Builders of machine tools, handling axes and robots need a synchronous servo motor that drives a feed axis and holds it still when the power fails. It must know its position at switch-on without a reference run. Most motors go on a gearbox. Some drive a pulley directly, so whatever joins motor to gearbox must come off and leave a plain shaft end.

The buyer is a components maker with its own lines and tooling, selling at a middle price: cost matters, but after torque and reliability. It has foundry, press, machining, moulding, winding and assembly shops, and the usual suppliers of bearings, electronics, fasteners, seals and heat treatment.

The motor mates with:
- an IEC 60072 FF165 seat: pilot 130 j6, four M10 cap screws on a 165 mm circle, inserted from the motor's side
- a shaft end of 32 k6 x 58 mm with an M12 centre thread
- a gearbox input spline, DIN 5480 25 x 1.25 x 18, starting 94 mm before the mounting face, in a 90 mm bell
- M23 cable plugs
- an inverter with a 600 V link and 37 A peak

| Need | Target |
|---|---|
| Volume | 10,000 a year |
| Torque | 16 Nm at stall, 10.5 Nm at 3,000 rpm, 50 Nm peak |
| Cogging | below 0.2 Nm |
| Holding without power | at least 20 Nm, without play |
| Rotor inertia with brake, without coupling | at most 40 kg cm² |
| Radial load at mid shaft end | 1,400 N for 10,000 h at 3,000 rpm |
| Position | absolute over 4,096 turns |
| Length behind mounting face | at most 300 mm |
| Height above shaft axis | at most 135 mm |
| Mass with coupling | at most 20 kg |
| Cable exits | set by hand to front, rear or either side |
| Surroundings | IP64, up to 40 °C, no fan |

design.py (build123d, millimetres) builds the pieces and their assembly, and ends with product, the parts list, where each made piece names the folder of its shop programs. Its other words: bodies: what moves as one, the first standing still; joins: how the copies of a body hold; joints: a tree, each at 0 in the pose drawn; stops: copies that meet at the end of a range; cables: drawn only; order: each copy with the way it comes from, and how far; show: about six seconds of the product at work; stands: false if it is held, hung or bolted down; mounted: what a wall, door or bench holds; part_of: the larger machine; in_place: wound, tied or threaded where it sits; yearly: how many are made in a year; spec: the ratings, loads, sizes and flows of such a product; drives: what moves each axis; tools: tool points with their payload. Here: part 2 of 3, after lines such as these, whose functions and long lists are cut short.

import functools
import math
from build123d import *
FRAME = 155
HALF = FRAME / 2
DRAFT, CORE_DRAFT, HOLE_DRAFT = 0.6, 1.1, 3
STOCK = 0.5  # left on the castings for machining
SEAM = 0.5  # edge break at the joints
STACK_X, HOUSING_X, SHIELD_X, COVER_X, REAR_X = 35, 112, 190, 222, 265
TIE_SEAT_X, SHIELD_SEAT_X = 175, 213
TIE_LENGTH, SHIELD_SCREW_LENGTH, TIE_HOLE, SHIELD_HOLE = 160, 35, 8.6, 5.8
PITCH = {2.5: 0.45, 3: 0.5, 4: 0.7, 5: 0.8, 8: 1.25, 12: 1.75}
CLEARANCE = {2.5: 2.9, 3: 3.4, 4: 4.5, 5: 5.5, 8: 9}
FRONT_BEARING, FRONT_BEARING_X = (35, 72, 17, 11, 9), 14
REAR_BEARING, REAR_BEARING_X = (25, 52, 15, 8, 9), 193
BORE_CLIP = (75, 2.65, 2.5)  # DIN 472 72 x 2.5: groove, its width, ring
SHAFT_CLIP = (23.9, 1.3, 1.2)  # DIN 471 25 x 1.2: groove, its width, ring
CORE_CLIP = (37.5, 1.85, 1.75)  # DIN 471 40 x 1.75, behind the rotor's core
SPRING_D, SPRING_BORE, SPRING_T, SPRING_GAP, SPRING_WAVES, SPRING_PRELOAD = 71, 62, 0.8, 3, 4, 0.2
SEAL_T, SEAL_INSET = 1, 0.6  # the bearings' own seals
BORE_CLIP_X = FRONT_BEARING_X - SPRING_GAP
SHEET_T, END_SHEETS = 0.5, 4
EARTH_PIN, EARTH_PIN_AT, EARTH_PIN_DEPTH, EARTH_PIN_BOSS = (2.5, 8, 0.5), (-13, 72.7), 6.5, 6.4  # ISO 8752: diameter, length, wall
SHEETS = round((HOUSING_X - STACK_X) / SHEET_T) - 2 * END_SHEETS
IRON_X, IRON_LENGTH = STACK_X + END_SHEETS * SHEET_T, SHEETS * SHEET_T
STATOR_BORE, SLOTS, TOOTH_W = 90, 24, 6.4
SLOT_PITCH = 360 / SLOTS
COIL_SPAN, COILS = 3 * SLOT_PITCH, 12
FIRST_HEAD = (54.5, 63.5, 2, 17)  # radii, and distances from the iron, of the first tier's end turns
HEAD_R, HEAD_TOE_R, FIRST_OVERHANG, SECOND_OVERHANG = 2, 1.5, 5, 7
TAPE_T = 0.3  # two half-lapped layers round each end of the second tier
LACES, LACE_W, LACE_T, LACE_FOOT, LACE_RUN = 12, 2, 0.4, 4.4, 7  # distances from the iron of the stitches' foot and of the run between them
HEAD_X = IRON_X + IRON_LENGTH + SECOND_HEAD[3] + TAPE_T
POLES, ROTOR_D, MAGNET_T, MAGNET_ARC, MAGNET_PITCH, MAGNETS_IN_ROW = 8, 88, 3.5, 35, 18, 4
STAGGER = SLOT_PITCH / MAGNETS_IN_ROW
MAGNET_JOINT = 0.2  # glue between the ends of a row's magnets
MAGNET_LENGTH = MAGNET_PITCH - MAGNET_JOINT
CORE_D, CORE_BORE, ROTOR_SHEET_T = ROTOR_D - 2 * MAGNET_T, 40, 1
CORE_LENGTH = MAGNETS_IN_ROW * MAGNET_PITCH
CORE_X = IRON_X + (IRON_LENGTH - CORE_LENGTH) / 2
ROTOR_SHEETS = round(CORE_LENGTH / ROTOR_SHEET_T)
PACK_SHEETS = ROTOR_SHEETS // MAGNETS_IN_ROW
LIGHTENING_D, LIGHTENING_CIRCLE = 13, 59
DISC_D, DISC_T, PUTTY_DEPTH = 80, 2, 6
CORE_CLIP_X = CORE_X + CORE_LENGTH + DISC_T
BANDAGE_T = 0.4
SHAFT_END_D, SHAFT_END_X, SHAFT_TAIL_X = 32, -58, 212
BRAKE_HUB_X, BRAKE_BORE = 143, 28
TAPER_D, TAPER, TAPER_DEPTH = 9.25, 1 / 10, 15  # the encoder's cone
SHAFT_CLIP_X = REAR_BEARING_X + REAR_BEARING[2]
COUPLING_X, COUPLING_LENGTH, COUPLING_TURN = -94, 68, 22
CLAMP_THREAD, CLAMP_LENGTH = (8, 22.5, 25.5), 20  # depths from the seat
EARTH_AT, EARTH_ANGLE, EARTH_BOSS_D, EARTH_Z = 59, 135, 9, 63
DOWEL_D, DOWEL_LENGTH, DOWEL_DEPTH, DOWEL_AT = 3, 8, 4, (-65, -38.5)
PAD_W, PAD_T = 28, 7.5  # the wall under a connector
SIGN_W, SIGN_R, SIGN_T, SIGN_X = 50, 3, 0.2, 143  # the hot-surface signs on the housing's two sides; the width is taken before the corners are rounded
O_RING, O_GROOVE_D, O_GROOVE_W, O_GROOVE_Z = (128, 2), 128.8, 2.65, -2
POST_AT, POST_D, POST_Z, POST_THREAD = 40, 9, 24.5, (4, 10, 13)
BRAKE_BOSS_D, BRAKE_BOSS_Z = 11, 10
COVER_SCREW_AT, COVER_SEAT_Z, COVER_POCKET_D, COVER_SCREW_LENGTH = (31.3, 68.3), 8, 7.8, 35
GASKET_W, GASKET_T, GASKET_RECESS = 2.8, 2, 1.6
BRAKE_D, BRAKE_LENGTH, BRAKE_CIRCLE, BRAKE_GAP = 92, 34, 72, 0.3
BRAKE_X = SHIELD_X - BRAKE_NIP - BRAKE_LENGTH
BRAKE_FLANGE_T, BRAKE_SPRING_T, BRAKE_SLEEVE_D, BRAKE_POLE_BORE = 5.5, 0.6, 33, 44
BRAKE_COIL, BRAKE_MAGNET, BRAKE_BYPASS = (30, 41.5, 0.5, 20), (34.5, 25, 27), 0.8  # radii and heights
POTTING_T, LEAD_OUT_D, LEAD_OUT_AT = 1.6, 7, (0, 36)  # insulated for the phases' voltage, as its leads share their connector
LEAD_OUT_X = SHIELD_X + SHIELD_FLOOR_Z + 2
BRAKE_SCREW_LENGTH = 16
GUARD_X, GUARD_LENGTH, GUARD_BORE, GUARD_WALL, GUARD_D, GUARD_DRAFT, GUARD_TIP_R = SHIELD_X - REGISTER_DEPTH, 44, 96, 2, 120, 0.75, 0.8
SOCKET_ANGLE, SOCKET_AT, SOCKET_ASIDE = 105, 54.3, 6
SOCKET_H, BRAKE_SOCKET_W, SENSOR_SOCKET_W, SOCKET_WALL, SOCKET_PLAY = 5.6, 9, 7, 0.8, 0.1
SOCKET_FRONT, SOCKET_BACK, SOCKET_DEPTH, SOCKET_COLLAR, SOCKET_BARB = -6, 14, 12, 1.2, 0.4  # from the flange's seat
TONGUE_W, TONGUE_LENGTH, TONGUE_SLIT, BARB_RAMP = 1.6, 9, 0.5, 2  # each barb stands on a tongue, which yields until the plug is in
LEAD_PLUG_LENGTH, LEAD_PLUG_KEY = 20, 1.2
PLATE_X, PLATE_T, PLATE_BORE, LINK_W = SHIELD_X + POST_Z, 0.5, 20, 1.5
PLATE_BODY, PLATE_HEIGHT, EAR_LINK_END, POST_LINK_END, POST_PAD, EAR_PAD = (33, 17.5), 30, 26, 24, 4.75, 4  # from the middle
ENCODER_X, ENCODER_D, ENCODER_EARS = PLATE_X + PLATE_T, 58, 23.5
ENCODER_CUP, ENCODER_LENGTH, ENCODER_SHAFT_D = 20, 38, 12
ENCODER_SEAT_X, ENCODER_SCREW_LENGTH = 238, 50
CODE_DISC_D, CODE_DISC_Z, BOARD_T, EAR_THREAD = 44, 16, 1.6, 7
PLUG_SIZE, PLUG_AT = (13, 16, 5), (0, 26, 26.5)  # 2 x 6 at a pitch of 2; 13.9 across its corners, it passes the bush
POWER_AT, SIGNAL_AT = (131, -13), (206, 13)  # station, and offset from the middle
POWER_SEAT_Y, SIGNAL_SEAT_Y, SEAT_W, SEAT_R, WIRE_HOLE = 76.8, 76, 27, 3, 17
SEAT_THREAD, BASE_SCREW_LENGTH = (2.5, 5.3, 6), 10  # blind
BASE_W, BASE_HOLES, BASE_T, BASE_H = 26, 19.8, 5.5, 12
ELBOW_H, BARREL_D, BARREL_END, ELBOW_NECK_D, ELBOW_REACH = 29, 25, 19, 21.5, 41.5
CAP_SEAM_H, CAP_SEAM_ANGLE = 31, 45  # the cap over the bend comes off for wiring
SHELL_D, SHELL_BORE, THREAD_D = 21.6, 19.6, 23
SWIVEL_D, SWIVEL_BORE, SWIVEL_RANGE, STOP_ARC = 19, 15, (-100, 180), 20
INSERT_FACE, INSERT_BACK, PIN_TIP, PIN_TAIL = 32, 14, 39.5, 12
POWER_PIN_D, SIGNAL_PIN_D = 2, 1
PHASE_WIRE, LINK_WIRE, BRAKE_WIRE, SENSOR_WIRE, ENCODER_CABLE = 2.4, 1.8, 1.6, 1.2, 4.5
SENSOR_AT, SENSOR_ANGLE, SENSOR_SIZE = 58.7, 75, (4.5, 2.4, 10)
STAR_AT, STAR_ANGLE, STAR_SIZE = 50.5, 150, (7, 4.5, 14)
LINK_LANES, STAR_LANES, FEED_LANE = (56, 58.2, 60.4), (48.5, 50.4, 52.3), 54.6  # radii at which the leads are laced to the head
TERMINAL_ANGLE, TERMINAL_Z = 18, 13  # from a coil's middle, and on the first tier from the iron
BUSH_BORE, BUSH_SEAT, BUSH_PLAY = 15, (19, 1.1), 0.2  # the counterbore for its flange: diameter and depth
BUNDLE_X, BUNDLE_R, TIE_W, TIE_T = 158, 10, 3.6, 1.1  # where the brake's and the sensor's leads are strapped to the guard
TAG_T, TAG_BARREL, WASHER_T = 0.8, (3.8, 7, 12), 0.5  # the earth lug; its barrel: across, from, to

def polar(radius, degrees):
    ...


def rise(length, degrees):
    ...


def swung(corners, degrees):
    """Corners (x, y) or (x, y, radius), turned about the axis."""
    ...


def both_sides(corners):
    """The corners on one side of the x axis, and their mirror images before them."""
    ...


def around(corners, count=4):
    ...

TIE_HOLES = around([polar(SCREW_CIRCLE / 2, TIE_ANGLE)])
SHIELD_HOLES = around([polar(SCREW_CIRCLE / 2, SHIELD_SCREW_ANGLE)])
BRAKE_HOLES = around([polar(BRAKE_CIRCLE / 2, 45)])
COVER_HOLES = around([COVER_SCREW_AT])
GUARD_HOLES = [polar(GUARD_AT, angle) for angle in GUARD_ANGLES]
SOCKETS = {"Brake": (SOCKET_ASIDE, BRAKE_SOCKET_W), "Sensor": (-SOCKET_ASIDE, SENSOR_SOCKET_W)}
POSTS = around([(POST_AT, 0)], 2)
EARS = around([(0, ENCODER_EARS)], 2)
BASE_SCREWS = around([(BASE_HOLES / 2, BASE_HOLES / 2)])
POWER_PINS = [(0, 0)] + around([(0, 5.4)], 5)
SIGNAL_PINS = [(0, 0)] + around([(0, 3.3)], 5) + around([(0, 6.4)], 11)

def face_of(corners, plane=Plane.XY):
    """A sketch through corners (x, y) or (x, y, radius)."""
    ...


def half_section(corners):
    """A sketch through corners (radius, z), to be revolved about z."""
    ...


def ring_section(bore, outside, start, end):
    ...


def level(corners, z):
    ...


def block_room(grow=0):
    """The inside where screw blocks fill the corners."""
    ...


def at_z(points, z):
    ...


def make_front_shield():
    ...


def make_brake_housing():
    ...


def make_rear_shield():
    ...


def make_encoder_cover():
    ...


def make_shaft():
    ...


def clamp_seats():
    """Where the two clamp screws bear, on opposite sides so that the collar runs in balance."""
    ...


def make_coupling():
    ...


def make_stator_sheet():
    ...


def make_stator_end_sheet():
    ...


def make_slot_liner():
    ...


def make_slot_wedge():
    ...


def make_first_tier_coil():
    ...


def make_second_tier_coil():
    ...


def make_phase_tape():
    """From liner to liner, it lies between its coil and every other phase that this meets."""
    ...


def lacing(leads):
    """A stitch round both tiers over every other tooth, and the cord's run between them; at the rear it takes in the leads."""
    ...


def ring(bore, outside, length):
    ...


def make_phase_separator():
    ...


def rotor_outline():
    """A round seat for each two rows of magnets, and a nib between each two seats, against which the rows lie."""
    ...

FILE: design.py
def stagger(pack):
    return (pack - (MAGNETS_IN_ROW - 1) / 2) * STAGGER


def make_rotor_sheet():
    with BuildPart() as sheet:
        with BuildSketch():
            add(face_of(rotor_outline()))
            Circle(CORE_BORE / 2, mode=Mode.SUBTRACT)
            with PolarLocations(LIGHTENING_CIRCLE / 2, POLES):
                Circle(LIGHTENING_D / 2, mode=Mode.SUBTRACT)
        extrude(amount=ROTOR_SHEET_T)
    return sheet.part


def make_balance_disc():
    with BuildPart() as disc:
        with BuildSketch():
            Circle(DISC_D / 2)
            Circle(CORE_BORE / 2, mode=Mode.SUBTRACT)
            with PolarLocations(LIGHTENING_CIRCLE / 2, POLES):
                Circle(LIGHTENING_D / 2, mode=Mode.SUBTRACT)
        extrude(amount=DISC_T)
    return disc.part


def make_magnet():
    with BuildPart() as magnet:
        section = [(CORE_D / 2 + 0.03, 0), (ROTOR_D / 2, 0), (ROTOR_D / 2, MAGNET_LENGTH), (CORE_D / 2 + 0.03, MAGNET_LENGTH)]
        revolve(face_of(section, Plane.XZ.rotated((0, 0, -MAGNET_ARC / 2))), Axis.Z, MAGNET_ARC)
    return magnet.part


def make_bandage():
    return ring(ROTOR_D, ROTOR_D + 2 * BANDAGE_T, CORE_LENGTH)


# ================================================================ flat pieces

def make_cover_gasket():
    with BuildPart() as gasket:
        with BuildSketch():
            add(face_of(block_room(GASKET_W)))
            add(face_of(block_room()), mode=Mode.SUBTRACT)
        extrude(amount=GASKET_T)
    return gasket.part


def plate_outline():
    """An H, with a pad and two links along each of its four sides."""
    post, ear = POST_AT + LINK_W / 2, ENCODER_EARS + LINK_W / 2
    quarter = [(EAR_PAD, ENCODER_EARS + EAR_PAD, 2), (EAR_PAD, ear, 1), (EAR_LINK_END, ear, 1), (EAR_LINK_END, PLATE_HEIGHT, 2), (post, PLATE_HEIGHT, 2), (post, POST_PAD, 1), (POST_AT + POST_PAD, POST_PAD, 2.5)]
    return around(both_sides(quarter), 2)


def plate_slots():
    """The four slots that part the links from the H."""
    def slot(body, link, end, pad):
        edge = link - LINK_W / 2
        return both_sides([(body, end, 1.5), (edge, end, 1.5), (edge, pad, 1), (link - pad, pad, 2)])
    post, ear = slot(PLATE_BODY[0], POST_AT, POST_LINK_END, POST_PAD), slot(PLATE_BODY[1], ENCODER_EARS, EAR_LINK_END, EAR_PAD)
    return [post, swung(ear, 90), swung(post, 180), swung(ear, 270)]


def make_torque_plate():
    with BuildPart() as plate:
        with BuildSketch():
            add(face_of(plate_outline()))
            for corners in plate_slots():
                add(face_of(corners), mode=Mode.SUBTRACT)
            Circle(PLATE_BORE / 2, mode=Mode.SUBTRACT)
            with Locations(*POSTS):
                Circle(CLEARANCE[4] / 2, mode=Mode.SUBTRACT)
            with Locations(*EARS):
                Circle(CLEARANCE[3] / 2, mode=Mode.SUBTRACT)
        extrude(amount=PLATE_T)
    return plate.part


# ================================================================ lead guard

def guard_radius(z):
    """Of the tube's bore, which widens toward the flange at z = 0."""
    return GUARD_BORE / 2 + rise(GUARD_LENGTH + z, GUARD_DRAFT)


def make_lead_guard():
    """The rotor goes in through its tube; every lead lies outside."""
    tip, root, rim = guard_radius(-GUARD_LENGTH), guard_radius(0), GUARD_D / 2
    section = [(tip, -GUARD_LENGTH, GUARD_TIP_R), (tip + GUARD_WALL, -GUARD_LENGTH, GUARD_TIP_R), (root + GUARD_WALL, 0, 0.6), (rim, 0), (rim, GUARD_WALL), (guard_radius(GUARD_WALL), GUARD_WALL, 1.5)]
    with BuildPart() as guard:
        revolve(half_section(section), Axis.Z)
        with BuildSketch():
            with Locations(*GUARD_HOLES):
                Circle(CLEARANCE[4] / 2)
            for aside, width in SOCKETS.values():
                with Locations(Rot(0, 0, SOCKET_ANGLE) * Pos(SOCKET_AT, aside)):
                    Rectangle(SOCKET_H + SOCKET_PLAY, width + SOCKET_PLAY)
        extrude(amount=GUARD_WALL, mode=Mode.SUBTRACT)
    return guard.part


# ================================================================ connectors, bought

def keyed(width, play=0):
    """A lead plug's section, with one corner cut off."""
    x, y = (SOCKET_H - play) / 2 - SOCKET_WALL, (width - play) / 2 - SOCKET_WALL
    return [(-x, -y), (x, -y), (x, y - LEAD_PLUG_KEY), (x - LEAD_PLUG_KEY, y), (-x, y)]


def lead_socket(width):
    """Snaps into the guard's flange from the front; its contacts are not drawn"""
    side, catch = width / 2, GUARD_WALL + SOCKET_PLAY
    edge = [(side, SOCKET_FRONT), (side, -SOCKET_COLLAR), (side + SOCKET_COLLAR, -SOCKET_COLLAR), (side + SOCKET_COLLAR, 0), (side, 0), (side, SOCKET_BACK)]
    barbs = [(side + SOCKET_BARB, catch), (side, catch + BARB_RAMP), (-side, catch + BARB_RAMP), (-side - SOCKET_BARB, catch)]
    with BuildPart() as socket:
        extrude(face_of(edge + [(-y, z) for y, z in reversed(edge)], Plane.YZ), amount=SOCKET_H / 2, both=True)
        extrude(face_of(barbs, Plane.YZ), amount=TONGUE_W / 2, both=True)
        with BuildSketch(Plane.XZ):
            with Locations((0, catch + TONGUE_LENGTH)):
                Rectangle(TONGUE_W + 2 * TONGUE_SLIT, TONGUE_LENGTH + TONGUE_SLIT, align=(Align.CENTER, Align.MAX))
                Rectangle(TONGUE_W, TONGUE_LENGTH, align=(Align.CENTER, Align.MAX), mode=Mode.SUBTRACT)
        extrude(amount=width, both=True, mode=Mode.SUBTRACT)
        extrude(level(keyed(width), SOCKET_BACK), amount=SOCKET_DEPTH, dir=(0, 0, -1), mode=Mode.SUBTRACT)
    return socket.part


def lead_plug(width):
    with BuildPart() as plug:
        extrude(level(keyed(width), SOCKET_BACK - SOCKET_DEPTH), amount=LEAD_PLUG_LENGTH, dir=(0, 0, 1))
    return plug.part


def along_barrel(corners):
    """A half section (radius, distance toward the mouth) about the barrel's axis."""
    return face_of([(-x, ELBOW_H + r) for r, x in corners], Plane.XZ)


BARREL_AXIS = Axis((0, 0, ELBOW_H), (1, 0, 0))


def stop_sector(start, arc, radius):
    return revolve(face_of([(SWIVEL_D / 2 - 1, 10.8), (radius, 10.8), (radius, BASE_H), (SWIVEL_D / 2 - 1, BASE_H)], Plane.XZ.rotated((0, 0, start))), Axis.Z, arc, mode=Mode.PRIVATE)


def make_connector_base():
    with BuildPart() as base:
        revolve(half_section([(0, 0), (18.5, 0), (18.5, BASE_T), (12, 10), (12, 11), (11.2, BASE_H), (0, BASE_H)]), Axis.Z)
        with BuildSketch():
            RectangleRounded(BASE_W, BASE_W, 2.8)
        extrude(amount=BASE_H, mode=Mode.INTERSECT)
        with Locations(*at_z(BASE_SCREWS, BASE_T)):
            Cylinder(2.8, BASE_H, align=(Align.CENTER, Align.CENTER, Align.MIN), mode=Mode.SUBTRACT)
            Cylinder(CLEARANCE[2.5] / 2, BASE_H, mode=Mode.SUBTRACT)
        bore = SWIVEL_D / 2 + 0.03
        revolve(half_section([(0, 0), (9.3, 0), (9.3, 1.5), (8.45, 1.5), (8.45, 3), (bore, 3), (bore, BASE_H), (0, BASE_H)]), Axis.Z, mode=Mode.SUBTRACT)
        revolve(ring_section(20, 23.6, 0, 1.15), Axis.Z, mode=Mode.SUBTRACT)
        add(stop_sector(SWIVEL_RANGE[0] - STOP_ARC / 2, SWIVEL_RANGE[1] - SWIVEL_RANGE[0] + STOP_ARC, 10.5), mode=Mode.SUBTRACT)
    return base.part


@functools.cache
def closed_elbow():
    barrel, neck, spigot = BARREL_D / 2, ELBOW_NECK_D / 2, SWIVEL_D / 2
    with BuildPart() as elbow:
        revolve(along_barrel([(0, -barrel), (barrel, -barrel), (barrel, BARREL_END - 1), (barrel - 0.6, BARREL_END), (0, BARREL_END)]), BARREL_AXIS)
        # fine flutes along the barrel
        for degrees in range(-105, 106, 15):
            up, aside = polar(barrel + 0.7, degrees)
            with Locations((-2.5, aside, ELBOW_H + up)):
                Cylinder(1, 2 * BARREL_END - 9, rotation=(0, 90, 0), mode=Mode.SUBTRACT)
        # the back is rounded about the swivel's axis
        with BuildSketch():
            Circle(barrel - 0.4)
            Rectangle(ELBOW_REACH, ELBOW_REACH, align=(Align.MAX, Align.CENTER))
        extrude(amount=2 * ELBOW_H, mode=Mode.INTERSECT)
        revolve(half_section([(0, 0.3), (9.1, 0.3), (9.1, 1.45), (8.4, 1.45), (8.4, 7), (spigot, 7), (spigot, 8), (8.35, 8), (8.35, 10), (spigot, 10), (spigot, BASE_H), (neck, BASE_H), (neck, 16), (barrel - 0.5, 18), (barrel - 0.5, ELBOW_H), (0, ELBOW_H)]), Axis.Z)
        with Locations((-neck - 1.5, 0, BASE_H + 5.5)):
            Box(9, 10, 9)
        # finger scallops, threaded shell, and the way for the wires
        for side in (1, -1):
            with Locations((-7, side * (barrel + 1.2), 0)):
                add(revolve(half_section([(0, BASE_H + 1), (3.2, BASE_H + 1), (3.2, ELBOW_H + 10, 3.1), (0, ELBOW_H + 10)]), Axis.Z, mode=Mode.PRIVATE), mode=Mode.SUBTRACT)
        shell, thread = SHELL_D / 2, THREAD_D / 2
        revolve(along_barrel([(0, BARREL_END), (thread + 0.3, BARREL_END), (thread + 0.3, 20.5), (10.4, 20.5), (10.4, 22.5), (thread, 22.5), (thread, 32), (shell, 33), (shell, ELBOW_REACH - 0.4), (shell - 0.4, ELBOW_REACH), (0, ELBOW_REACH)]), BARREL_AXIS)
        revolve(along_barrel([(0, 0), (9, 0), (9, INSERT_BACK), (SHELL_BORE / 2, INSERT_BACK), (SHELL_BORE / 2, ELBOW_REACH), (0, ELBOW_REACH)]), BARREL_AXIS, mode=Mode.SUBTRACT)
        revolve(half_section([(0, 0), (SWIVEL_BORE / 2, 0), (SWIVEL_BORE / 2, 17), (8.6, 19), (8.6, ELBOW_H + 8.4, 8), (0, ELBOW_H + 8.4)]), Axis.Z, mode=Mode.SUBTRACT)
        add(stop_sector(-STOP_ARC / 2, STOP_ARC, 10.4))
    return elbow.part


def beside_cap_seam(keep):
    with BuildPart() as piece:
        add(closed_elbow())
        split(bisect_by=Plane(Location((0, 0, CAP_SEAM_H), (0, CAP_SEAM_ANGLE, 0))), keep=keep)
    return piece.part


def make_connector_elbow():
    return beside_cap_seam(Keep.BOTTOM)


def make_connector_cap():
    """It latches on over a seal of its own, which is not drawn"""
    return beside_cap_seam(Keep.TOP)


def connector_insert(pins, pin_d):
    with BuildPart() as insert:
        bore = SHELL_BORE / 2
        revolve(along_barrel([(0, INSERT_BACK), (bore, INSERT_BACK), (bore, ELBOW_REACH - 0.3), (bore - 0.9, ELBOW_REACH - 0.3), (bore - 0.9, INSERT_FACE), (0, INSERT_FACE)]), BARREL_AXIS)
        with BuildSketch(Plane.YZ):
            with Locations(*[(y, ELBOW_H + z) for y, z in pins]):
                Circle(pin_d / 2)
        extrude(amount=-ELBOW_REACH, mode=Mode.SUBTRACT)
    return insert.part


def connector_pin(d):
    with BuildPart() as pin:
        revolve(along_barrel([(0, PIN_TAIL), (d / 2, PIN_TAIL), (d / 2, PIN_TIP - d / 2), (d / 5, PIN_TIP), (0, PIN_TIP)]), BARREL_AXIS)
    return pin.part


def o_ring(bore, cord):
    with BuildPart() as seal:
        Torus((bore + cord) / 2, cord / 2)
    return seal.part


# ================================================================ standard parts

def screw(d, length, head_d, head_h, key, dome=0):
    """The head bears on z = 0; a pan head has a dome."""
    tip = min(0.6, 0.12 * d)
    top = [(head_d / 2, head_h - dome), (0.3 * head_d, head_h)] if dome else [(head_d / 2, 0.9 * head_h), (0.45 * head_d, head_h)]
    with BuildPart() as piece:
        revolve(half_section([(0, -length), (d / 2 - tip, -length), (d / 2, tip - length), (d / 2, 0), (head_d / 2, 0), *top, (0, head_h)]), Axis.Z)
        with BuildSketch(Plane.XY.offset(head_h)):
            RegularPolygon(key / 2, 6, major_radius=False)
        extrude(amount=-0.55 * head_h, mode=Mode.SUBTRACT)
    return piece.part


def cap_screw(d, length):
    head, key = {4: (7, 3), 5: (8.5, 4), 8: (13, 6)}[d]
    return screw(d, length, head, d, key)


def washer(bore, outside):
    return ring(bore, outside, WASHER_T)


def dowel():
    with BuildPart() as pin:
        Cylinder(DOWEL_D / 2, DOWEL_LENGTH, align=(Align.CENTER, Align.CENTER, Align.MIN))
        chamfer(pin.edges().filter_by(GeomType.CIRCLE), 0.3)
    return pin.part


def make_earth_pin():
    d, length, wall = EARTH_PIN
    with BuildPart() as pin:
        revolve(half_section([(d / 2 - wall, 0), (d / 2 - 0.2, 0), (d / 2, 0.3), (d / 2, length - 0.3), (d / 2 - 0.2, length), (d / 2 - wall, length)]), Axis.Z, 350)
    return pin.part


def bearing_parts(bore, outside, width, ball, count):
    """Inner ring, outer ring, caged balls and seal of a deep-groove bearing."""
    pitch = (bore + outside) / 4
    low, high = pitch - 0.3 * ball, pitch + 0.3 * ball
    rings = []
    for inner, outer, a, b in ((bore / 2, low, 1, 0), (high, outside / 2, 0, 1)):
        with BuildPart() as race:
            with BuildSketch(Plane.XZ):
                add(face_of([(inner, 0, a), (outer, 0, b), (outer, width, b), (inner, width, a)]))
                with Locations((pitch, width / 2)):
                    Circle(ball / 2 + 0.02, mode=Mode.SUBTRACT)
            revolve(axis=Axis.Z)
        rings.append(race.part)
    with BuildPart() as balls:
        revolve(ring_section(2 * pitch - 3, 2 * pitch + 3, width / 2 - 0.8, width / 2 + 0.8), Axis.Z)
        with Locations((0, 0, width / 2)), PolarLocations(pitch, count):
            Sphere(ball / 2, rotation=(0, 0, 180))
    return (*rings, balls.part, ring(2 * low + 0.1, 2 * high, SEAL_T))


def circlip(seat, free_edge, eyes, thickness):
    """A split ring from the groove's floor to its free edge, with an eye at each end."""
    with BuildPart() as clip:
        with BuildSketch():
            Circle(max(seat, free_edge) / 2)
            Circle(min(seat, free_edge) / 2, mode=Mode.SUBTRACT)
            with Locations((-eyes, -free_edge / 2), (eyes, -free_edge / 2)):
                Circle(0.55 * eyes)
                Circle(0.22 * eyes, mode=Mode.SUBTRACT)
            Rectangle(0.8 * eyes, FRAME, align=(Align.CENTER, Align.MAX), mode=Mode.SUBTRACT)
        extrude(amount=thickness)
    return clip.part


def make_wave_spring():
    """It is 5 high when free, and drawn only a little higher than its gap"""
    swing, steps = (SPRING_GAP + 2 * SPRING_PRELOAD - SPRING_T) / 2, 12 * SPRING_WAVES
    heights = [swing - SPRING_PRELOAD + swing * math.sin(2 * math.pi * SPRING_WAVES * k / steps) for k in range(steps)]
    rims = [Edge.make_spline([(*polar(d / 2, 360 * k / steps), z) for k, z in enumerate(heights)], periodic=True, parameters=list(range(steps + 1))) for d in (SPRING_BORE, SPRING_D)]
    with BuildPart() as spring:
        add(Solid.extrude(Face.make_surface_from_curves(*rims), (0, 0, SPRING_T)))
    return spring.part


# ================================================================ brake and encoder, bought

def turned(corners):
    with BuildPart() as piece:
        revolve(half_section(corners), Axis.Z)
    return piece.part


def brake_lead_out(inset=0):
    """A potted neck from the coil through the brake's back and the shield."""
    return turned([(0, BRAKE_COIL[3] - 2 * POTTING_T), (LEAD_OUT_D / 2 - inset, BRAKE_COIL[3] - 2 * POTTING_T), (LEAD_OUT_D / 2 - inset, LEAD_OUT_X - BRAKE_X), (0, LEAD_OUT_X - BRAKE_X)])


def brake_ring(corners):
    with BuildPart() as piece:
        revolve(half_section(corners), Axis.Z)
        with Locations(LEAD_OUT_AT):
            add(brake_lead_out(), mode=Mode.SUBTRACT)
    return piece.part


def make_brake_inner_pole():
    """With the mounting flange, and the spigot that bears on the fixed bearing's outer ring."""
    bore, spigot, end = BRAKE_POLE_BORE / 2, REAR_BEARING[1] / 2 - 0.02, REAR_BEARING_X - BRAKE_X
    with BuildPart() as pole:
        add(brake_ring([(bore, 0), (BRAKE_COIL[0], 0), (BRAKE_COIL[0], BRAKE_MAGNET[2]), (BRAKE_D / 2, BRAKE_MAGNET[2]), (BRAKE_D / 2, BRAKE_LENGTH), (spigot, BRAKE_LENGTH), (spigot, end - SEAM), (spigot - SEAM, end), (bore, end)]))
        with Locations(*at_z(BRAKE_HOLES, BRAKE_LENGTH)):
            Hole(5 / 2, BRAKE_LENGTH - BRAKE_MAGNET[2])
    return pole.part


def make_brake_outer_pole():
    inner, outer, _, floor = BRAKE_COIL
    return brake_ring([(outer, 0), (BRAKE_D / 2, 0), (BRAKE_D / 2, BRAKE_MAGNET[1]), (inner + BRAKE_BYPASS, BRAKE_MAGNET[1]), (inner + BRAKE_BYPASS, floor), (outer, floor)])


def make_brake_magnet():
    inner, start, end = BRAKE_MAGNET
    return brake_ring([(inner, start), (BRAKE_D / 2 - SEAM, start), (BRAKE_D / 2 - SEAM, end), (inner, end)])


def make_brake_coil(inset=POTTING_T):
    inner, outer, start, end = BRAKE_COIL
    with BuildPart() as winding:
        revolve(ring_section(2 * (inner + inset), 2 * (outer - inset), start + inset, end - inset), Axis.Z)
        with Locations(LEAD_OUT_AT):
            add(brake_lead_out(inset))
    return winding.part


def make_brake_potting():
    with BuildPart() as potting:
        add(make_brake_coil(0))
        add(make_brake_coil(), mode=Mode.SUBTRACT)
    return potting.part


def make_brake_hub():
    """Its sleeve bears on the fixed bearing's inner ring, which sets the gap."""
    bore, sleeve, end = BRAKE_BORE / 2, BRAKE_SLEEVE_D / 2, REAR_BEARING_X - BRAKE_HUB_X
    return turned([(bore + SEAM, 0), (BRAKE_D / 2, 0), (BRAKE_D / 2, BRAKE_FLANGE_T), (sleeve + 4, BRAKE_FLANGE_T), (sleeve + 4, end - 6), (sleeve, end - 2), (sleeve, end), (bore, end), (bore, SEAM)])


def make_encoder_housing():
    bore, outer = ENCODER_SHAFT_D / 2 + 0.03, ENCODER_D / 2
    with BuildPart() as housing:
        revolve(half_section([(bore, 1), (outer, 1), (outer, ENCODER_CUP), (outer - 4, ENCODER_CUP), (outer - 4, 8), (bore + 5, 8), (bore + 5, CODE_DISC_Z - 2.2), (bore, CODE_DISC_Z - 2.2)]), Axis.Z)
        with Locations(*at_z(EARS, 0)):
            Cylinder(4, 1, align=(Align.CENTER, Align.CENTER, Align.MIN))
            Cylinder(3 / 2, EAR_THREAD, align=(Align.CENTER, Align.CENTER, Align.MIN), mode=Mode.SUBTRACT)
    return housing.part


def make_encoder_shaft():
    mouth, seat, outer = SHAFT_TAIL_X - ENCODER_X, ENCODER_SEAT_X - ENCODER_X, ENCODER_SHAFT_D / 2
    length = TAPER_DEPTH - 1.5
    return turned([(2.65, mouth - length), ((TAPER_D - TAPER * length) / 2, mouth - length), (TAPER_D / 2, mouth), (TAPER_D / 2, mouth + 1.5), (outer + 2, mouth + 1.5), (outer + 2, 0.9), (outer, 0.9), (outer, CODE_DISC_Z - 2.1), (outer + 4, CODE_DISC_Z - 2.1), (outer + 4, CODE_DISC_Z), (outer, CODE_DISC_Z), (outer, seat + 7), (4.5, seat + 7), (4.5, seat), (2.65, seat)])


def make_encoder_board():
    """With the scanner toward the disc, and the evaluation chips and the 12-pin socket behind."""
    top = ENCODER_CUP + BOARD_T
    with BuildPart() as board:
        revolve(ring_section(ENCODER_SHAFT_D + 3, ENCODER_D - 4, ENCODER_CUP, top), Axis.Z)
        with Locations((17, 0, ENCODER_CUP - 1)):
            Box(8, 10, 2)
        with Locations((17, 3, top + 0.7), (-17, 3, top + 0.7)):
            Box(10, 10, 1.4)
        with Locations((0, PLUG_AT[1] - 7, (top + PLUG_AT[2] + 5) / 2)):
            Box(PLUG_SIZE[0] + 3, 9, PLUG_AT[2] + 5 - top)
        with Locations(PLUG_AT):
            Box(*PLUG_SIZE, mode=Mode.SUBTRACT)
    return board.part


def make_encoder_gearing():
    """The closed case of the three 16:1 stages whose magnets count the turns."""
    with BuildPart() as case:
        with BuildSketch(Plane.XY.offset(ENCODER_CUP + BOARD_T)):
            with PolarLocations(16.5, 3, 225, 135):
                Circle(8.5)
        extrude(amount=9)
    return case.part


def make_encoder_cap():
    outer = ENCODER_D / 2
    with BuildPart() as cap:
        revolve(half_section([(outer - 1.5, ENCODER_CUP), (outer, ENCODER_CUP), (outer, ENCODER_LENGTH, 2), (5, ENCODER_LENGTH), (5, ENCODER_LENGTH - 1.5), (outer - 1.5, ENCODER_LENGTH - 1.5)]), Axis.Z)
        with Locations(PLUG_AT):
            Box(*(size + 1 for size in PLUG_SIZE), mode=Mode.SUBTRACT)
    return cap.part


def make_encoder_plug():
    with BuildPart() as plug:
        Box(*PLUG_SIZE)
    return plug.part


def flat_sleeve(width, height, length):
    with BuildPart() as sleeve:
        with BuildSketch():
            RectangleRounded(width, height, height / 3)
        extrude(amount=length)
    return sleeve.part


def make_wire_bush():
    """The connector traps its flange; its rounded lip stands clear of the casting's edge."""
    bore, outside, flange, length = BUSH_BORE / 2, (WIRE_HOLE - BUSH_PLAY) / 2, (BUSH_SEAT[0] - BUSH_PLAY) / 2, PAD_T + 1
    top, floor = -BUSH_PLAY / 2, -BUSH_SEAT[1]
    return turned([(bore, top), (flange, top), (flange, floor), (outside, floor), (outside, -length, 0.3), (bore, -length, 0.5)])


def make_cable_tie():
    """Round the guard's tube, and over the leads that lie on it along +x."""
    tube = guard_radius(BUNDLE_X + TIE_W - GUARD_X) + GUARD_WALL
    crown = tube + BRAKE_WIRE + 0.4 - BUNDLE_R
    lean = math.degrees(math.acos((tube - BUNDLE_R) / crown))
    with BuildPart() as tie:
        with BuildSketch():
            for grow, mode in ((TIE_T, Mode.ADD), (0, Mode.SUBTRACT)):
                (x, y), (u, v) = polar(tube + grow, lean), polar(BUNDLE_R + grow, lean)
                with BuildLine():
                    back = ThreePointArc((x, y), (-tube - grow, 0), (x, -y))
                    hump = ThreePointArc((crown + u, v), (crown + BUNDLE_R + grow, 0), (crown + u, -v))
                    Line(back @ 0, hump @ 0)
                    Line(back @ 1, hump @ 1)
                make_face(mode=mode)
            with PolarLocations(tube + 2.5, 1, -2 * lean):
                Rectangle(4, 6)
        extrude(amount=TIE_W)
    return tie.part


def make_warning_sign():
    """A triangle with its point up; its print is not drawn"""
    with BuildPart() as sign:
        with BuildSketch():
            add(face_of([(*polar(SIGN_W / math.sqrt(3), angle), SIGN_R) for angle in (90, 210, 330)]))
        extrude(amount=SIGN_T)
    return sign.part


def make_earth_lug():
    d, start, end = TAG_BARREL
    with BuildPart() as lug:
        with BuildSketch():
            Circle(4)
            Rectangle(end, d - 1, align=(Align.MIN, Align.CENTER))
            Circle(4.3 / 2, mode=Mode.SUBTRACT)
        extrude(amount=TAG_T)
        with Locations(((start + end) / 2, 0, d / 2 + 0.1)):
            Cylinder(d / 2, end - start, rotation=(0, 90, 0))
    return lug.part


# ================================================================ places

def on_axis(x, turn=0):
    """The place of a piece whose z = 0 lies at that station."""
    return Location(Plane((x, 0, HALF), x_dir=(0, 1, 0), z_dir=(1, 0, 0))) * Rot(0, 0, turn)


def on_head(radius, angle, size):
    """The place of a sleeve that lies flat on the rear winding head."""
    return on_axis(HEAD_X + size[1] / 2, angle) * Pos(radius, size[2] / 2, 0) * Rot(90, 0, 0)


def on_guard(kind):
    return on_axis(GUARD_X, SOCKET_ANGLE) * Pos(SOCKET_AT, SOCKETS[kind][0], 0)


POWER = Pos(*POWER_AT, HALF + POWER_SEAT_Y)
SIGNAL = Pos(*SIGNAL_AT, HALF + SIGNAL_SEAT_Y)
# The housing's sides lean in by their draft, and the signs with them
SIGNS = [on_axis(SIGN_X) * Pos(side * (HALF - rise(SIGN_X - HOUSING_X + STOCK, DRAFT)), 0, 0) * Rot(0, side * (90 - DRAFT), 0) for side in (1, -1)]
EARTH = on_axis(HOUSING_X + EARTH_Z, EARTH_ANGLE) * Pos(EARTH_AT, 0, 0) * Rot(180, 0, 0) * Rot(0, 0, 100)
SLOT_ANGLES = [(k + 0.5) * SLOT_PITCH for k in range(SLOTS)]
COIL_PITCH = 360 / COILS
FLIP = Rot(180, 0, 0)
IRON_ENDS = [FLIP, Pos(0, 0, IRON_LENGTH)]
SENSOR, STAR = on_head(SENSOR_AT, SENSOR_ANGLE, SENSOR_SIZE), on_head(STAR_AT, STAR_ANGLE, STAR_SIZE)
CORE_ENDS = [on_axis(CORE_X - DISC_T, stagger(0)), on_axis(CORE_CLIP_X, stagger(MAGNETS_IN_ROW - 1)) * FLIP]

if __name__ == "__main__":
    stator_sheet, end_sheet, liner, wedge = make_stator_sheet(), make_stator_end_sheet(), make_slot_liner(), make_slot_wedge()
    first_coil, second_coil, separator, tape = make_first_tier_coil(), make_second_tier_coil(), make_phase_separator(), make_phase_tape()
    rotor_sheet, disc, magnet, putty = make_rotor_sheet(), make_balance_disc(), make_magnet(), ring(0, LIGHTENING_D, PUTTY_DEPTH)
    front_inner, front_outer, front_balls, front_seal = bearing_parts(*FRONT_BEARING)
    rear_inner, rear_outer, rear_balls, rear_seal = bearing_parts(*REAR_BEARING)
    base, elbow, cap, sleeve = make_connector_base(), make_connector_elbow(), make_connector_cap(), ring(16.5, SWIVEL_D + 0.06, 3.9)
    base_seal, swivel_seal, shell_seal = o_ring(20.2, 1.5), o_ring(16.4, 1.5), o_ring(20.8, 1.8)
    power_pin, signal_pin = connector_pin(POWER_PIN_D), connector_pin(SIGNAL_PIN_D)
    tie_screw, shield_screw, brake_screw = cap_screw(8, TIE_LENGTH), cap_screw(5, SHIELD_SCREW_LENGTH), cap_screw(5, BRAKE_SCREW_LENGTH)
    cover_screw, clamp_screw, base_screw = cap_screw(4, COVER_SCREW_LENGTH), cap_screw(8, CLAMP_LENGTH), screw(2.5, BASE_SCREW_LENGTH, 4.7, 1.4, 1.5, dome=0.9)
    short_screw, ear_screw, bush, sign = cap_screw(4, 8), screw(3, 6, 5.7, 1.65, 2, dome=1), make_wire_bush(), make_warning_sign()
    armature_x = BRAKE_HUB_X + BRAKE_FLANGE_T + BRAKE_SPRING_T
    assembly = Compound(children=[
        on_axis(0) * make_front_shield(),  # Front shield-1

        on_axis(HOUSING_X) * make_brake_housing(),  # Brake housing-1
        on_axis(SHIELD_X) * make_rear_shield(),  # Rear shield-1
        on_axis(COVER_X) * make_encoder_cover(),  # Encoder cover-1
        on_axis(COVER_X - (GASKET_T - GASKET_RECESS) / 2) * make_cover_gasket(),  # Cover gasket-1
        on_axis(SHIELD_X + O_GROOVE_Z - O_GROOVE_W / 2) * o_ring(*O_RING),  # Shield seal-1
        on_axis(SHIELD_X - DOWEL_DEPTH) * Pos(DOWEL_AT) * dowel(),  # Dowel-1
        *[on_axis(x + k * SHEET_T) * end_sheet for x in (STACK_X, IRON_X + IRON_LENGTH) for k in range(END_SHEETS)],  # Stator end sheet
        *[on_axis(IRON_X + k * SHEET_T) * stator_sheet for k in range(SHEETS)],  # Stator sheet
        *[on_axis(IRON_X, angle) * liner for angle in SLOT_ANGLES],  # Slot liner
        *[on_axis(IRON_X, angle) * wedge for angle in SLOT_ANGLES],  # Slot wedge
        *[on_axis(IRON_X, k * COIL_PITCH) * first_coil for k in range(0, COILS, 2)],  # First tier coil
        *[on_axis(IRON_X, k * COIL_PITCH) * second_coil for k in range(1, COILS, 2)],  # Second tier coil
        *[on_axis(IRON_X) * end * Pos(0, 0, FIRST_HEAD[3]) * separator for end in IRON_ENDS],  # Phase separator
        *[on_axis(IRON_X, k * COIL_PITCH) * end * tape for end in IRON_ENDS for k in range(1, COILS, 2)],  # Phase tape
        on_axis(IRON_X) * IRON_ENDS[0] * lacing(0),  # Front lacing-1
        on_axis(IRON_X) * IRON_ENDS[1] * lacing(PHASE_WIRE),  # Rear lacing-1
        SENSOR * flat_sleeve(*SENSOR_SIZE),  # Temperature sensor-1
        STAR * flat_sleeve(*STAR_SIZE),  # Star point crimp-1
        on_axis(IRON_X + IRON_LENGTH) * Pos(EARTH_PIN_AT) * make_earth_pin(),  # Earth pin-1
        EARTH * make_earth_lug(),  # Earth lug-1
        EARTH * Pos(0, 0, TAG_T) * washer(4.3, 9),  # Earth washer-1
        EARTH * Pos(0, 0, TAG_T + WASHER_T) * short_screw,  # Earth screw-1
        *[place * bush for place in (POWER, SIGNAL)],  # Wire bush
        *[place * sign for place in SIGNS],  # Warning sign
        on_axis(GUARD_X) * make_lead_guard(),  # Lead guard-1
        *[on_axis(GUARD_X + GUARD_WALL) * Pos(at) * short_screw for at in GUARD_HOLES],  # Guard screw
        on_axis(BUNDLE_X, SOCKET_ANGLE) * make_cable_tie(),  # Cable tie-1
        on_guard("Brake") * lead_socket(BRAKE_SOCKET_W),  # Brake socket-1
        on_guard("Brake") * lead_plug(BRAKE_SOCKET_W),  # Brake plug-1
        on_guard("Sensor") * lead_socket(SENSOR_SOCKET_W),  # Sensor socket-1
        on_guard("Sensor") * lead_plug(SENSOR_SOCKET_W),  # Sensor plug-1
        on_axis(0) * make_shaft(),  # Shaft-1
        *[on_axis(CORE_X + k * ROTOR_SHEET_T, stagger(k // PACK_SHEETS)) * rotor_sheet for k in range(ROTOR_SHEETS)],  # Rotor sheet
        *[end * disc for end in CORE_ENDS],  # Balance disc
        on_axis(CORE_CLIP_X) * circlip(CORE_CLIP[0], 45.5, 4.6, CORE_CLIP[2]),  # Core circlip-1
        *[end * Pos(polar(LIGHTENING_CIRCLE / 2, 360 / POLES * hole)) * putty for end, hole in zip(CORE_ENDS, (1, 5))],  # Balance putty
        *[on_axis(CORE_X + k * MAGNET_PITCH + MAGNET_JOINT / 2, pole * 360 / POLES + stagger(k)) * magnet for pole in range(POLES) for k in range(MAGNETS_IN_ROW)],  # Rotor magnet
        on_axis(CORE_X) * make_bandage(),  # Bandage-1
        on_axis(FRONT_BEARING_X) * front_inner,  # Front bearing inner ring-1
        on_axis(FRONT_BEARING_X) * front_outer,  # Front bearing outer ring-1
        on_axis(FRONT_BEARING_X) * front_balls,  # Front bearing balls-1
        *[on_axis(FRONT_BEARING_X + z) * front_seal for z in (SEAL_INSET, FRONT_BEARING[2] - SEAL_INSET - SEAL_T)],  # Front bearing seal
        on_axis(BORE_CLIP_X) * make_wave_spring(),  # Wave spring-1
        on_axis(BORE_CLIP_X - BORE_CLIP[2]) * circlip(BORE_CLIP[0], 63, 7, BORE_CLIP[2]),  # Bore circlip-1
        on_axis(REAR_BEARING_X) * rear_inner,  # Rear bearing inner ring-1
        on_axis(REAR_BEARING_X) * rear_outer,  # Rear bearing outer ring-1
        on_axis(REAR_BEARING_X) * rear_balls,  # Rear bearing balls-1
        *[on_axis(REAR_BEARING_X + z) * rear_seal for z in (SEAL_INSET, REAR_BEARING[2] - SEAL_INSET - SEAL_T)],  # Rear bearing seal
        on_axis(SHAFT_CLIP_X) * circlip(SHAFT_CLIP[0], 29.5, 3.6, SHAFT_CLIP[2]),  # Shaft circlip-1
        on_axis(BRAKE_HUB_X) * make_brake_hub(),  # Brake hub-1
        on_axis(armature_x - BRAKE_SPRING_T) * ring(BRAKE_CIRCLE - 14, BRAKE_CIRCLE + 14, BRAKE_SPRING_T),  # Brake flat spring-1
        on_axis(armature_x) * ring(BRAKE_POLE_BORE, BRAKE_D, BRAKE_X - BRAKE_GAP - armature_x),  # Brake armature-1
        on_axis(BRAKE_X) * make_brake_inner_pole(),  # Brake inner pole-1
        on_axis(BRAKE_X) * make_brake_outer_pole(),  # Brake outer pole-1
        on_axis(BRAKE_X) * make_brake_coil(),  # Brake coil-1
        on_axis(BRAKE_X) * make_brake_potting(),  # Brake potting-1
        on_axis(BRAKE_X) * make_brake_magnet(),  # Brake magnet-1
        on_axis(PLATE_X) * make_torque_plate(),  # Torque plate-1
        on_axis(ENCODER_X) * make_encoder_housing(),  # Encoder housing-1
        on_axis(ENCODER_X) * make_encoder_shaft(),  # Encoder shaft-1
        on_axis(ENCODER_X + CODE_DISC_Z) * ring(ENCODER_SHAFT_D, CODE_DISC_D, 1),  # Encoder disc-1
        on_axis(ENCODER_X) * make_encoder_board(),  # Encoder board-1
        on_axis(ENCODER_X) * make_encoder_gearing(),  # Encoder turn counter-1
        on_axis(ENCODER_X) * make_encoder_cap(),  # Encoder cap-1
        on_axis(ENCODER_X) * Pos(PLUG_AT) * make_encoder_plug(),  # Encoder plug-1
        on_axis(ENCODER_SEAT_X) * cap_screw(5, ENCODER_SCREW_LENGTH),  # Encoder screw-1
        *[on_axis(PLATE_X) * Pos(at) * FLIP * ear_screw for at in EARS],  # Ear screw
        *[on_axis(ENCODER_X) * Pos(at) * short_screw for at in POSTS],  # Plate screw
        *[on_axis(TIE_SEAT_X) * Pos(at) * tie_screw for at in TIE_HOLES],  # Tie screw
        *[on_axis(SHIELD_SEAT_X) * Pos(at) * shield_screw for at in SHIELD_HOLES],  # Shield screw
        *[on_axis(SHIELD_X + BRAKE_BOSS_Z) * Pos(at) * brake_screw for at in BRAKE_HOLES],  # Brake screw
        *[on_axis(COVER_X + COVER_SEAT_Z) * Pos(at) * cover_screw for at in COVER_HOLES],  # Cover screw
        on_axis(COUPLING_X, COUPLING_TURN) * make_coupling(),  # Coupling-1
        *[on_axis(COUPLING_X, COUPLING_TURN) * seat.location * clamp_screw for seat in clamp_seats()],  # Clamp screw
        POWER * base,  # Power base-1
        POWER * elbow,  # Power elbow-1
        POWER * cap,  # Power cap-1
        POWER * connector_insert(POWER_PINS, POWER_PIN_D),  # Power insert-1
        *[POWER * Pos(0, y, z) * power_pin for y, z in POWER_PINS],  # Power pin
        POWER * Pos(0, 0, 3) * sleeve,  # Power friction sleeve-1
        POWER * Pos(0, 0, 0.58) * base_seal,  # Power base seal-1
        POWER * Pos(0, 0, 9) * swivel_seal,  # Power swivel seal-1
        POWER * Pos(-21.5, 0, ELBOW_H) * Rot(0, 90, 0) * shell_seal,  # Power shell ring-1
        SIGNAL * base,  # Signal base-1
        SIGNAL * elbow,  # Signal elbow-1
        SIGNAL * cap,  # Signal cap-1
        SIGNAL * connector_insert(SIGNAL_PINS, SIGNAL_PIN_D),  # Signal insert-1
        *[SIGNAL * Pos(0, y, z) * signal_pin for y, z in SIGNAL_PINS],  # Signal pin
        SIGNAL * Pos(0, 0, 3) * sleeve,  # Signal friction sleeve-1
        SIGNAL * Pos(0, 0, 0.58) * base_seal,  # Signal base seal-1
        SIGNAL * Pos(0, 0, 9) * swivel_seal,  # Signal swivel seal-1
        SIGNAL * Pos(-21.5, 0, ELBOW_H) * Rot(0, 90, 0) * shell_seal,  # Signal shell ring-1
        *[place * Pos(x, y, BASE_T) * base_screw for place in (POWER, SIGNAL) for x, y in BASE_SCREWS],  # Connector screw
    ])


# ================================================================ wiring

def spot(place, at, way, body="frame"):
    """A point of a cable and its direction there, given in a place's own axes."""
    plane = Plane(place)
    point = plane.from_local_coords(at)
    return [body, [round(v, 2) for v in point], [round(v, 3) for v in (plane.from_local_coords(way) - plane.origin).normalized()]]


def inside(x, across, way):
    return spot(on_axis(0), (*across, x), way)


def round_axis(x, radius, angle, along=1, out=0, back=0):
    """A point by station, radius and angle; its direction is along the circle, outward and to the rear."""
    return inside(x, polar(radius, angle), (*swung([(out, along)], angle)[0], back))


def from_pin(place, body, pin, drop=None):
    """From a pin's tail round the elbow, and down through the base at drop."""
    y, z = pin
    x, aside = drop or (z, y)
    return [spot(place, (-PIN_TAIL, y, ELBOW_H + z), (1, 0, 0), body), spot(place, (x, aside, ELBOW_H + z - PIN_TAIL - x), (0, 0, -1), body), spot(place, (x, aside, -PAD_T), (0, 0, -1))]


def backward(points):
    return [[body, at, [-v for v in way]] for body, at, way in reversed(points)]


def terminal(coil, way, radius):
    """A lead that leaves a coil's end toward a lane: from the back of the second tier, or from outside the first and over the other lanes."""
    angle, outside = coil * COIL_PITCH + way * TERMINAL_ANGLE, FIRST_HEAD[1] + LINK_WIRE / 2
    if coil % 2:
        return [round_axis(HEAD_X - TAPE_T, radius, angle, way, back=0.4), round_axis(HEAD_X + PHASE_WIRE / 2, radius, angle + way * 8, way)]
    inward = (outside - radius) / 10
    return [
        round_axis(IRON_X + IRON_LENGTH + TERMINAL_Z, outside, angle, way, back=3),
        round_axis(HEAD_X - 1.5, outside + 0.3, angle + way * 4, way, back=1.6),
        round_axis(HEAD_X + 3.3 + LINK_WIRE * (way < 0), (outside + radius) / 2, angle + way * 13, way, -1.5 * inward),
    ]


def lane(start, end, radius):
    """Along the back of the winding head, under each stitch between two angles."""
    stitches = [SLOT_PITCH + k * 360 / LACES for k in range(2 * LACES)]
    return [round_axis(HEAD_X + PHASE_WIRE / 2, radius, angle) for angle in stitches if start < angle < end]


def cable(d, colour, through):
    return {"d": d, "finish": f"{colour} plastic", "through": through}


def phase_cables(phase, colour, feed):
    """Pin to first coil, three links between the four coils in series, and last coil to the star point."""
    first, link, star = 3 + phase, LINK_LANES[phase], STAR_LANES[phase]
    cables = [cable(PHASE_WIRE, colour, feed)]
    for coil in range(first, first + 9, 3):
        run = lane(coil * COIL_PITCH + TERMINAL_ANGLE, (coil + 3) * COIL_PITCH - TERMINAL_ANGLE, link)
        cables.append(cable(LINK_WIRE, colour, terminal(coil, 1, link) + run + backward(terminal(coil + 3, -1, link))))
    run = lane(phase * COIL_PITCH + TERMINAL_ANGLE, STAR_ANGLE, star) + [spot(STAR, (star - STAR_AT, 0, STAR_SIZE[2]), (0, 0, -1))]
    return cables + [cable(LINK_WIRE, colour, terminal(phase, 1, star) + run)]


def phase_feeds():
    """The three coils whose starts lie nearest under the power connector begin the phases."""
    lying, copper = HEAD_X + PHASE_WIRE / 2, HEAD_X - TAPE_T
    u = [round_axis(lying, 59, 93, -1, -1.5), round_axis(lying, FEED_LANE, 75, -1), round_axis(copper, FEED_LANE, 66, -1, back=-0.4)]
    v = [round_axis(IRON_X + IRON_LENGTH + FIRST_HEAD[3] - HEAD_R, FIRST_HEAD[1], 101, 0, -1, -0.4)]
    w = [round_axis(HEAD_X + 4, 61.5, 114, 1, -0.6), round_axis(copper, LINK_LANES[2], 130, back=-0.4)]
    return [from_pin(POWER, "power elbow", POWER_PINS[pin], drop) + run for pin, drop, run in ((5, (2.5, 5), u), (1, (-4.5, 1), v), (2, (1.5, -5.5), w))]


def to_socket(kind, side, aside):
    """Along the guard, under the tie, and into the front of a socket."""
    tube = guard_radius(BUNDLE_X + TIE_W - GUARD_X) + GUARD_WALL
    under = [spot(on_axis(BUNDLE_X, SOCKET_ANGLE), (tube + BRAKE_WIRE / 2, aside, z), (0, 0, 1)) for z in (-1, TIE_W + 1)]
    return under + [spot(on_guard(kind), (0, side, SOCKET_FRONT), (0, 0, 1))]


def into_plug(kind, side):
    return spot(on_guard(kind), (0, side, SOCKET_BACK - SOCKET_DEPTH + LEAD_PLUG_LENGTH), (0, 0, -1))


def earth_cable():
    d, _, end = TAG_BARREL
    run = [round_axis(BUNDLE_X - 6, EARTH_AT, 108, 0.2, 0, 1), spot(EARTH, (end, 0, d / 2), (-1, 0, 0))]
    return cable(PHASE_WIRE, "yellow green", from_pin(POWER, "power elbow", POWER_PINS[0], (4.5, -3.5)) + run)


def brake_cables(pin, side, colour):
    """From the power connector to the socket, and from the brake's neck to its plug."""
    neck = inside(LEAD_OUT_X, (LEAD_OUT_AT[0] - 0.9 * side, LEAD_OUT_AT[1]), (0, 0, 1))
    loop = inside(LEAD_OUT_X + 19, (-8.5 - 1.2 * side, 42), (-0.8, 0.6, 0))
    supply = from_pin(POWER, "power elbow", pin, (5.5, 1.2 - 0.9 * side)) + to_socket("Brake", 1.5 * side, 1.3 + 0.85 * side)
    return [cable(BRAKE_WIRE, colour, supply), cable(BRAKE_WIRE, colour, [neck, loop, into_plug("Brake", 1.5 * side)])]


def sensor_cables(pin, side, colour):
    """From the sensor to the socket, and from the signal connector to its plug."""
    start = round_axis(HEAD_X + SENSOR_SIZE[1], SENSOR_AT, SENSOR_ANGLE + 2 * side, 0, 0, 1)
    loop = inside(SIGNAL_AT[0] + 7, (2, SOCKET_AT + 2 - side), (-1, -0.4, 0))
    harness = from_pin(SIGNAL, "signal elbow", pin) + [loop, into_plug("Sensor", side)]
    return [cable(SENSOR_WIRE, colour, [start] + to_socket("Sensor", side, -1.8 + 0.65 * side)), cable(SENSOR_WIRE, colour, harness)]


def encoder_cable():
    plug_x, plug_y = ENCODER_X + PLUG_AT[2], PLUG_AT[1] + PLUG_SIZE[1] / 2
    run = [inside((SIGNAL_AT[0] + 3 + plug_x) / 2, (SIGNAL_AT[1] / 2, (SIGNAL_SEAT_Y - PAD_T + plug_y) / 2), (-0.35, -0.25, 1))]
    return cable(ENCODER_CABLE, "black", from_pin(SIGNAL, "signal elbow", SIGNAL_PINS[0], (3, 0)) + run + [inside(plug_x, (0, plug_y), (0, -1, 0))])


# ================================================================ product

def copies(name, count, first=1):
    return [f"{name}-{k}" for k in range(first, first + count)]


def one_by_one(names, way, travel):
    return [{"put": [name], "from": way, "travel": travel} for name in names]


def made(folder, material, finish):
    return {"folder": folder, "material": material, "finish": finish}


def unit(bought, **parts):
    """The parts of one bought unit: name=(material, finish, grams)."""
    return {name.replace("_", " "): {"bought": bought, "material": material, "finish": finish, "grams": grams} for name, (material, finish, grams) in parts.items()}


def tapped_holes(d, points, start, end):
    return [{"male": False, "d": d, "pitch": PITCH[d], "from": [x, y, start], "to": [x, y, end]} for x, y in points]


def bearing_pieces(end, bought, grams):
    parts = {"inner ring": ("steel", "steel", 0.26), "outer ring": ("steel", "steel", 0.48), "balls": ("steel", "steel", 0.22), "seal": ("rubber HNBR", "black rubber", 0.02)}
    return unit(bought, **{f"{end} bearing {name}": (material, finish, round(share * grams)) for name, (material, finish, share) in parts.items()})


def connector_pieces(kind, bought, insert, pin_grams):
    parts = {"base": ("zinc", "nickel", 22), "elbow": ("zinc", "nickel", 53), "cap": ("zinc", "nickel", 19), "insert": ("PA6", f"{insert} plastic", 6), "pin": ("brass", "gold", pin_grams), "friction sleeve": ("PA6-GF30", "white plastic", 0.4)}
    parts |= {name: ("rubber FKM", "black rubber", 0.2) for name in ("base seal", "swivel seal", "shell ring")}
    pieces = unit(bought, **{f"{kind} {name}": part for name, part in parts.items()})
    pieces[f"{kind} friction sleeve"]["flexible"] = True
    return pieces


def bearing(end):
    return [f"{end} bearing {name}-1" for name in ("inner ring", "balls", "outer ring")] + copies(f"{end} bearing seal", 2)


def swivelling(kind, pins):
    return [f"{kind} {name}-1" for name in ("elbow", "cap", "insert", "shell ring", "swivel seal")] + copies(f"{kind} pin", len(pins))


def connector(kind, pins):
    return [f"{kind} {name}-1" for name in ("base", "friction sleeve", "base seal")] + swivelling(kind, pins)


def swivel(kind, place):
    return {"name": f"{kind.lower()} swivel", "type": "hinge", "on": "frame", "moves": f"{kind.lower()} elbow", "at": list(place.position), "axis": [0, 0, 1], "range": list(SWIVEL_RANGE), "holds_by": [f"{kind} friction sleeve-1", f"{kind} elbow-1"]}


def coil_in(slot):
    pair, place = divmod(slot, 4)
    return SECOND_TIER[pair] if place in (0, 3) else FIRST_TIER[(pair + place - 1) % len(FIRST_TIER)]


def wedges(tier):
    return [f"Slot wedge-{slot + 1}" for slot in range(SLOTS) if coil_in(slot) in tier]


def base_screw_steps(first):
    """The screws are slid in under the elbow; it is swung aside for the driver, which these steps leave out"""
    return [{"put": [f"Connector screw-{first + k}"], "path": [[0, 0, BASE_SCREW_LENGTH + 0.2], [x / 10, y / 10, 1.3], [2 * x, 2 * y, 0]]} for k, (x, y) in enumerate(BASE_SCREWS)]


STACK = copies("Stator end sheet", END_SHEETS) + copies("Stator sheet", SHEETS) + copies("Stator end sheet", END_SHEETS, END_SHEETS + 1)
CORE = ["Balance disc-1", *copies("Rotor sheet", ROTOR_SHEETS), "Balance disc-2"]
MAGNETS = copies("Rotor magnet", POLES * MAGNETS_IN_ROW)
FIRST_TIER, SECOND_TIER = copies("First tier coil", COILS // 2), copies("Second tier coil", COILS // 2)
TAPES = copies("Phase tape", COILS)
WIRED_LAST = [*copies("Power pin", len(POWER_PINS)), "Power cap-1"]
BRAKE = [f"Brake {name}-1" for name in ("hub", "flat spring", "armature", "inner pole", "outer pole", "coil", "potting", "magnet")]
ENCODER = [f"Encoder {name}-1" for name in ("shaft", "disc", "housing", "board", "turn counter", "cap")]
FRONT, REAR, UP = [-1, 0, 0], [1, 0, 0], [0, 0, 1]
MIDDLE_SHEET = f"Stator sheet-{SHEETS // 2}"
WIRE = "enamelled copper wire 1.0 mm, class F: 30 turns of two in hand, 10.4 A"

pieces = {
    "Front shield": made("front_shield", "aluminium A380", "#b4b5a6 aluminium"),
    "Brake housing": made("brake_housing", "aluminium A380", "#b2b0b4 aluminium"),
    "Rear shield": made("rear_shield", "aluminium A380", "#b2b0b4 aluminium"),
    "Encoder cover": made("encoder_cover", "aluminium A380", "#b2b0b4 aluminium"),
    "Shaft": made("shaft", "steel C45", "steel"),
    "Coupling": made("coupling", "alloy steel 42CrMo4", "#77736f steel"),  # bar quenched and tempered as sold
    "Stator sheet": made("stator_sheet", "electrical steel M400-50A", "#94826a steel"),  # strip with insulating varnish on both faces, as sold
    "Stator end sheet": made("stator_end_sheet", "steel DC01", "#94826a steel"),
    "Rotor sheet": made("rotor_sheet", "steel DC01", "steel"),
    "Balance disc": made("balance_disc", "steel DC01", "steel"),
    "Torque plate": made("torque_plate", "stainless spring steel 301", "stainless steel") | {"flexible": True},
    "Slot liner": made("slot_liner", "PET", "white plastic"),  # liners and wedges are a class F polyester laminate
    "Slot wedge": made("slot_wedge", "PET", "#e6dcc0 plastic"),
    "Phase separator": made("phase_separator", "card", "#e6dcc0 card"),  # aramid paper
    "Cover gasket": made("cover_gasket", "rubber FKM", "black rubber"),
    "Lead guard": made("lead_guard", "PBT-GF30 V0", "black plastic"),
    **unit(WIRE + ", first tier", First_tier_coil=("copper", "copper", 118)),
    **unit(WIRE + ", second tier", Second_tier_coil=("copper", "copper", 132)),
    **unit("aramid-polyester insulating tape 12 x 0.08, class F, two half-lapped layers", Phase_tape=("aramid tape", "#e6dcc0 plastic", 1.2)),
    **unit(f"polyester lacing cord {LACE_W} x {LACE_T}, class F, 1.3 m", Front_lacing=("polyester cord", "white plastic", 1)),
    **unit(f"polyester lacing cord {LACE_W} x {LACE_T}, class F, 1.4 m", Rear_lacing=("polyester cord", "white plastic", 1.1)),
    **unit(f"NdFeB magnet segment N38SH, R{ROTOR_D / 2:g} x {MAGNET_T} x {MAGNET_LENGTH:g}, {MAGNET_ARC} degrees", Rotor_magnet=("NdFeB", "nickel", 12)),
    **unit("glass-fibre bandage tape 10 x 0.2, two opposed layers", Bandage=("glass fibre tape", "#d8c69c plastic", 14)),
    **unit("epoxy balancing putty", Balance_putty=("epoxy", "#d9c25a plastic", 1.6)),
    **unit("winding temperature sensor KTY84-130, 2 mA", Temperature_sensor=("silicon in a sleeve", "white plastic", 0.2)),
    **unit("insulated parallel crimp splice 6 mm2", Star_point_crimp=("copper", "yellow plastic", 2)),
    **unit("ring terminal DIN 46234 4-2.5", Earth_lug=("copper", "tin", 1)),
    **unit(f"self-adhesive warning sign ISO 7010-W017, hot surface, {SIGN_W} wide, polyester film for 150 C", Warning_sign=("PET", "yellow plastic", 0.3)),
    **unit(f"flanged insulating bush {BUSH_BORE} x {WIRE_HOLE}, heat-stabilised", Wire_bush=("PA6", "white plastic", 0.5)),
    **unit(f"slotted spring pin ISO 8752 {EARTH_PIN[0]} x {EARTH_PIN[1]}", Earth_pin=("spring steel", "zinc steel", 0.2)),
    **unit(f"heat-stabilised cable tie {TIE_W} x 370", Cable_tie=("PA6", "white plastic", 1.5)),
    **unit("2-pole keyed snap-in socket, pitch 3, 600 V 5 A", Brake_socket=("PA6-GF30 V0", "black plastic", 0.9)),
    **unit("2-pole keyed latching plug, pitch 3, 600 V 5 A", Brake_plug=("PA6-GF30 V0", "black plastic", 0.7)),
    **unit("2-pole keyed snap-in socket, pitch 2, 250 V 2 A", Sensor_socket=("PA6-GF30 V0", "white plastic", 0.7)),
    **unit("2-pole keyed latching plug, pitch 2, 250 V 2 A", Sensor_plug=("PA6-GF30 V0", "white plastic", 0.5)),
    **bearing_pieces("Front", "deep-groove ball bearing 6207-2RS C3, 35 x 72 x 17, HNBR seals, high-temperature grease", 290),
    **bearing_pieces("Rear", "deep-groove ball bearing 6205-2RS C3, 25 x 52 x 15, HNBR seals, high-temperature grease", 130),
    **unit("circlip DIN 472 72 x 2.5", Bore_circlip=("spring steel", "blackened steel", 22)),
    **unit("circlip DIN 471 25 x 1.2", Shaft_circlip=("spring steel", "blackened steel", 2)),
    **unit("circlip DIN 471 40 x 1.75", Core_circlip=("spring steel", "blackened steel", 6)),
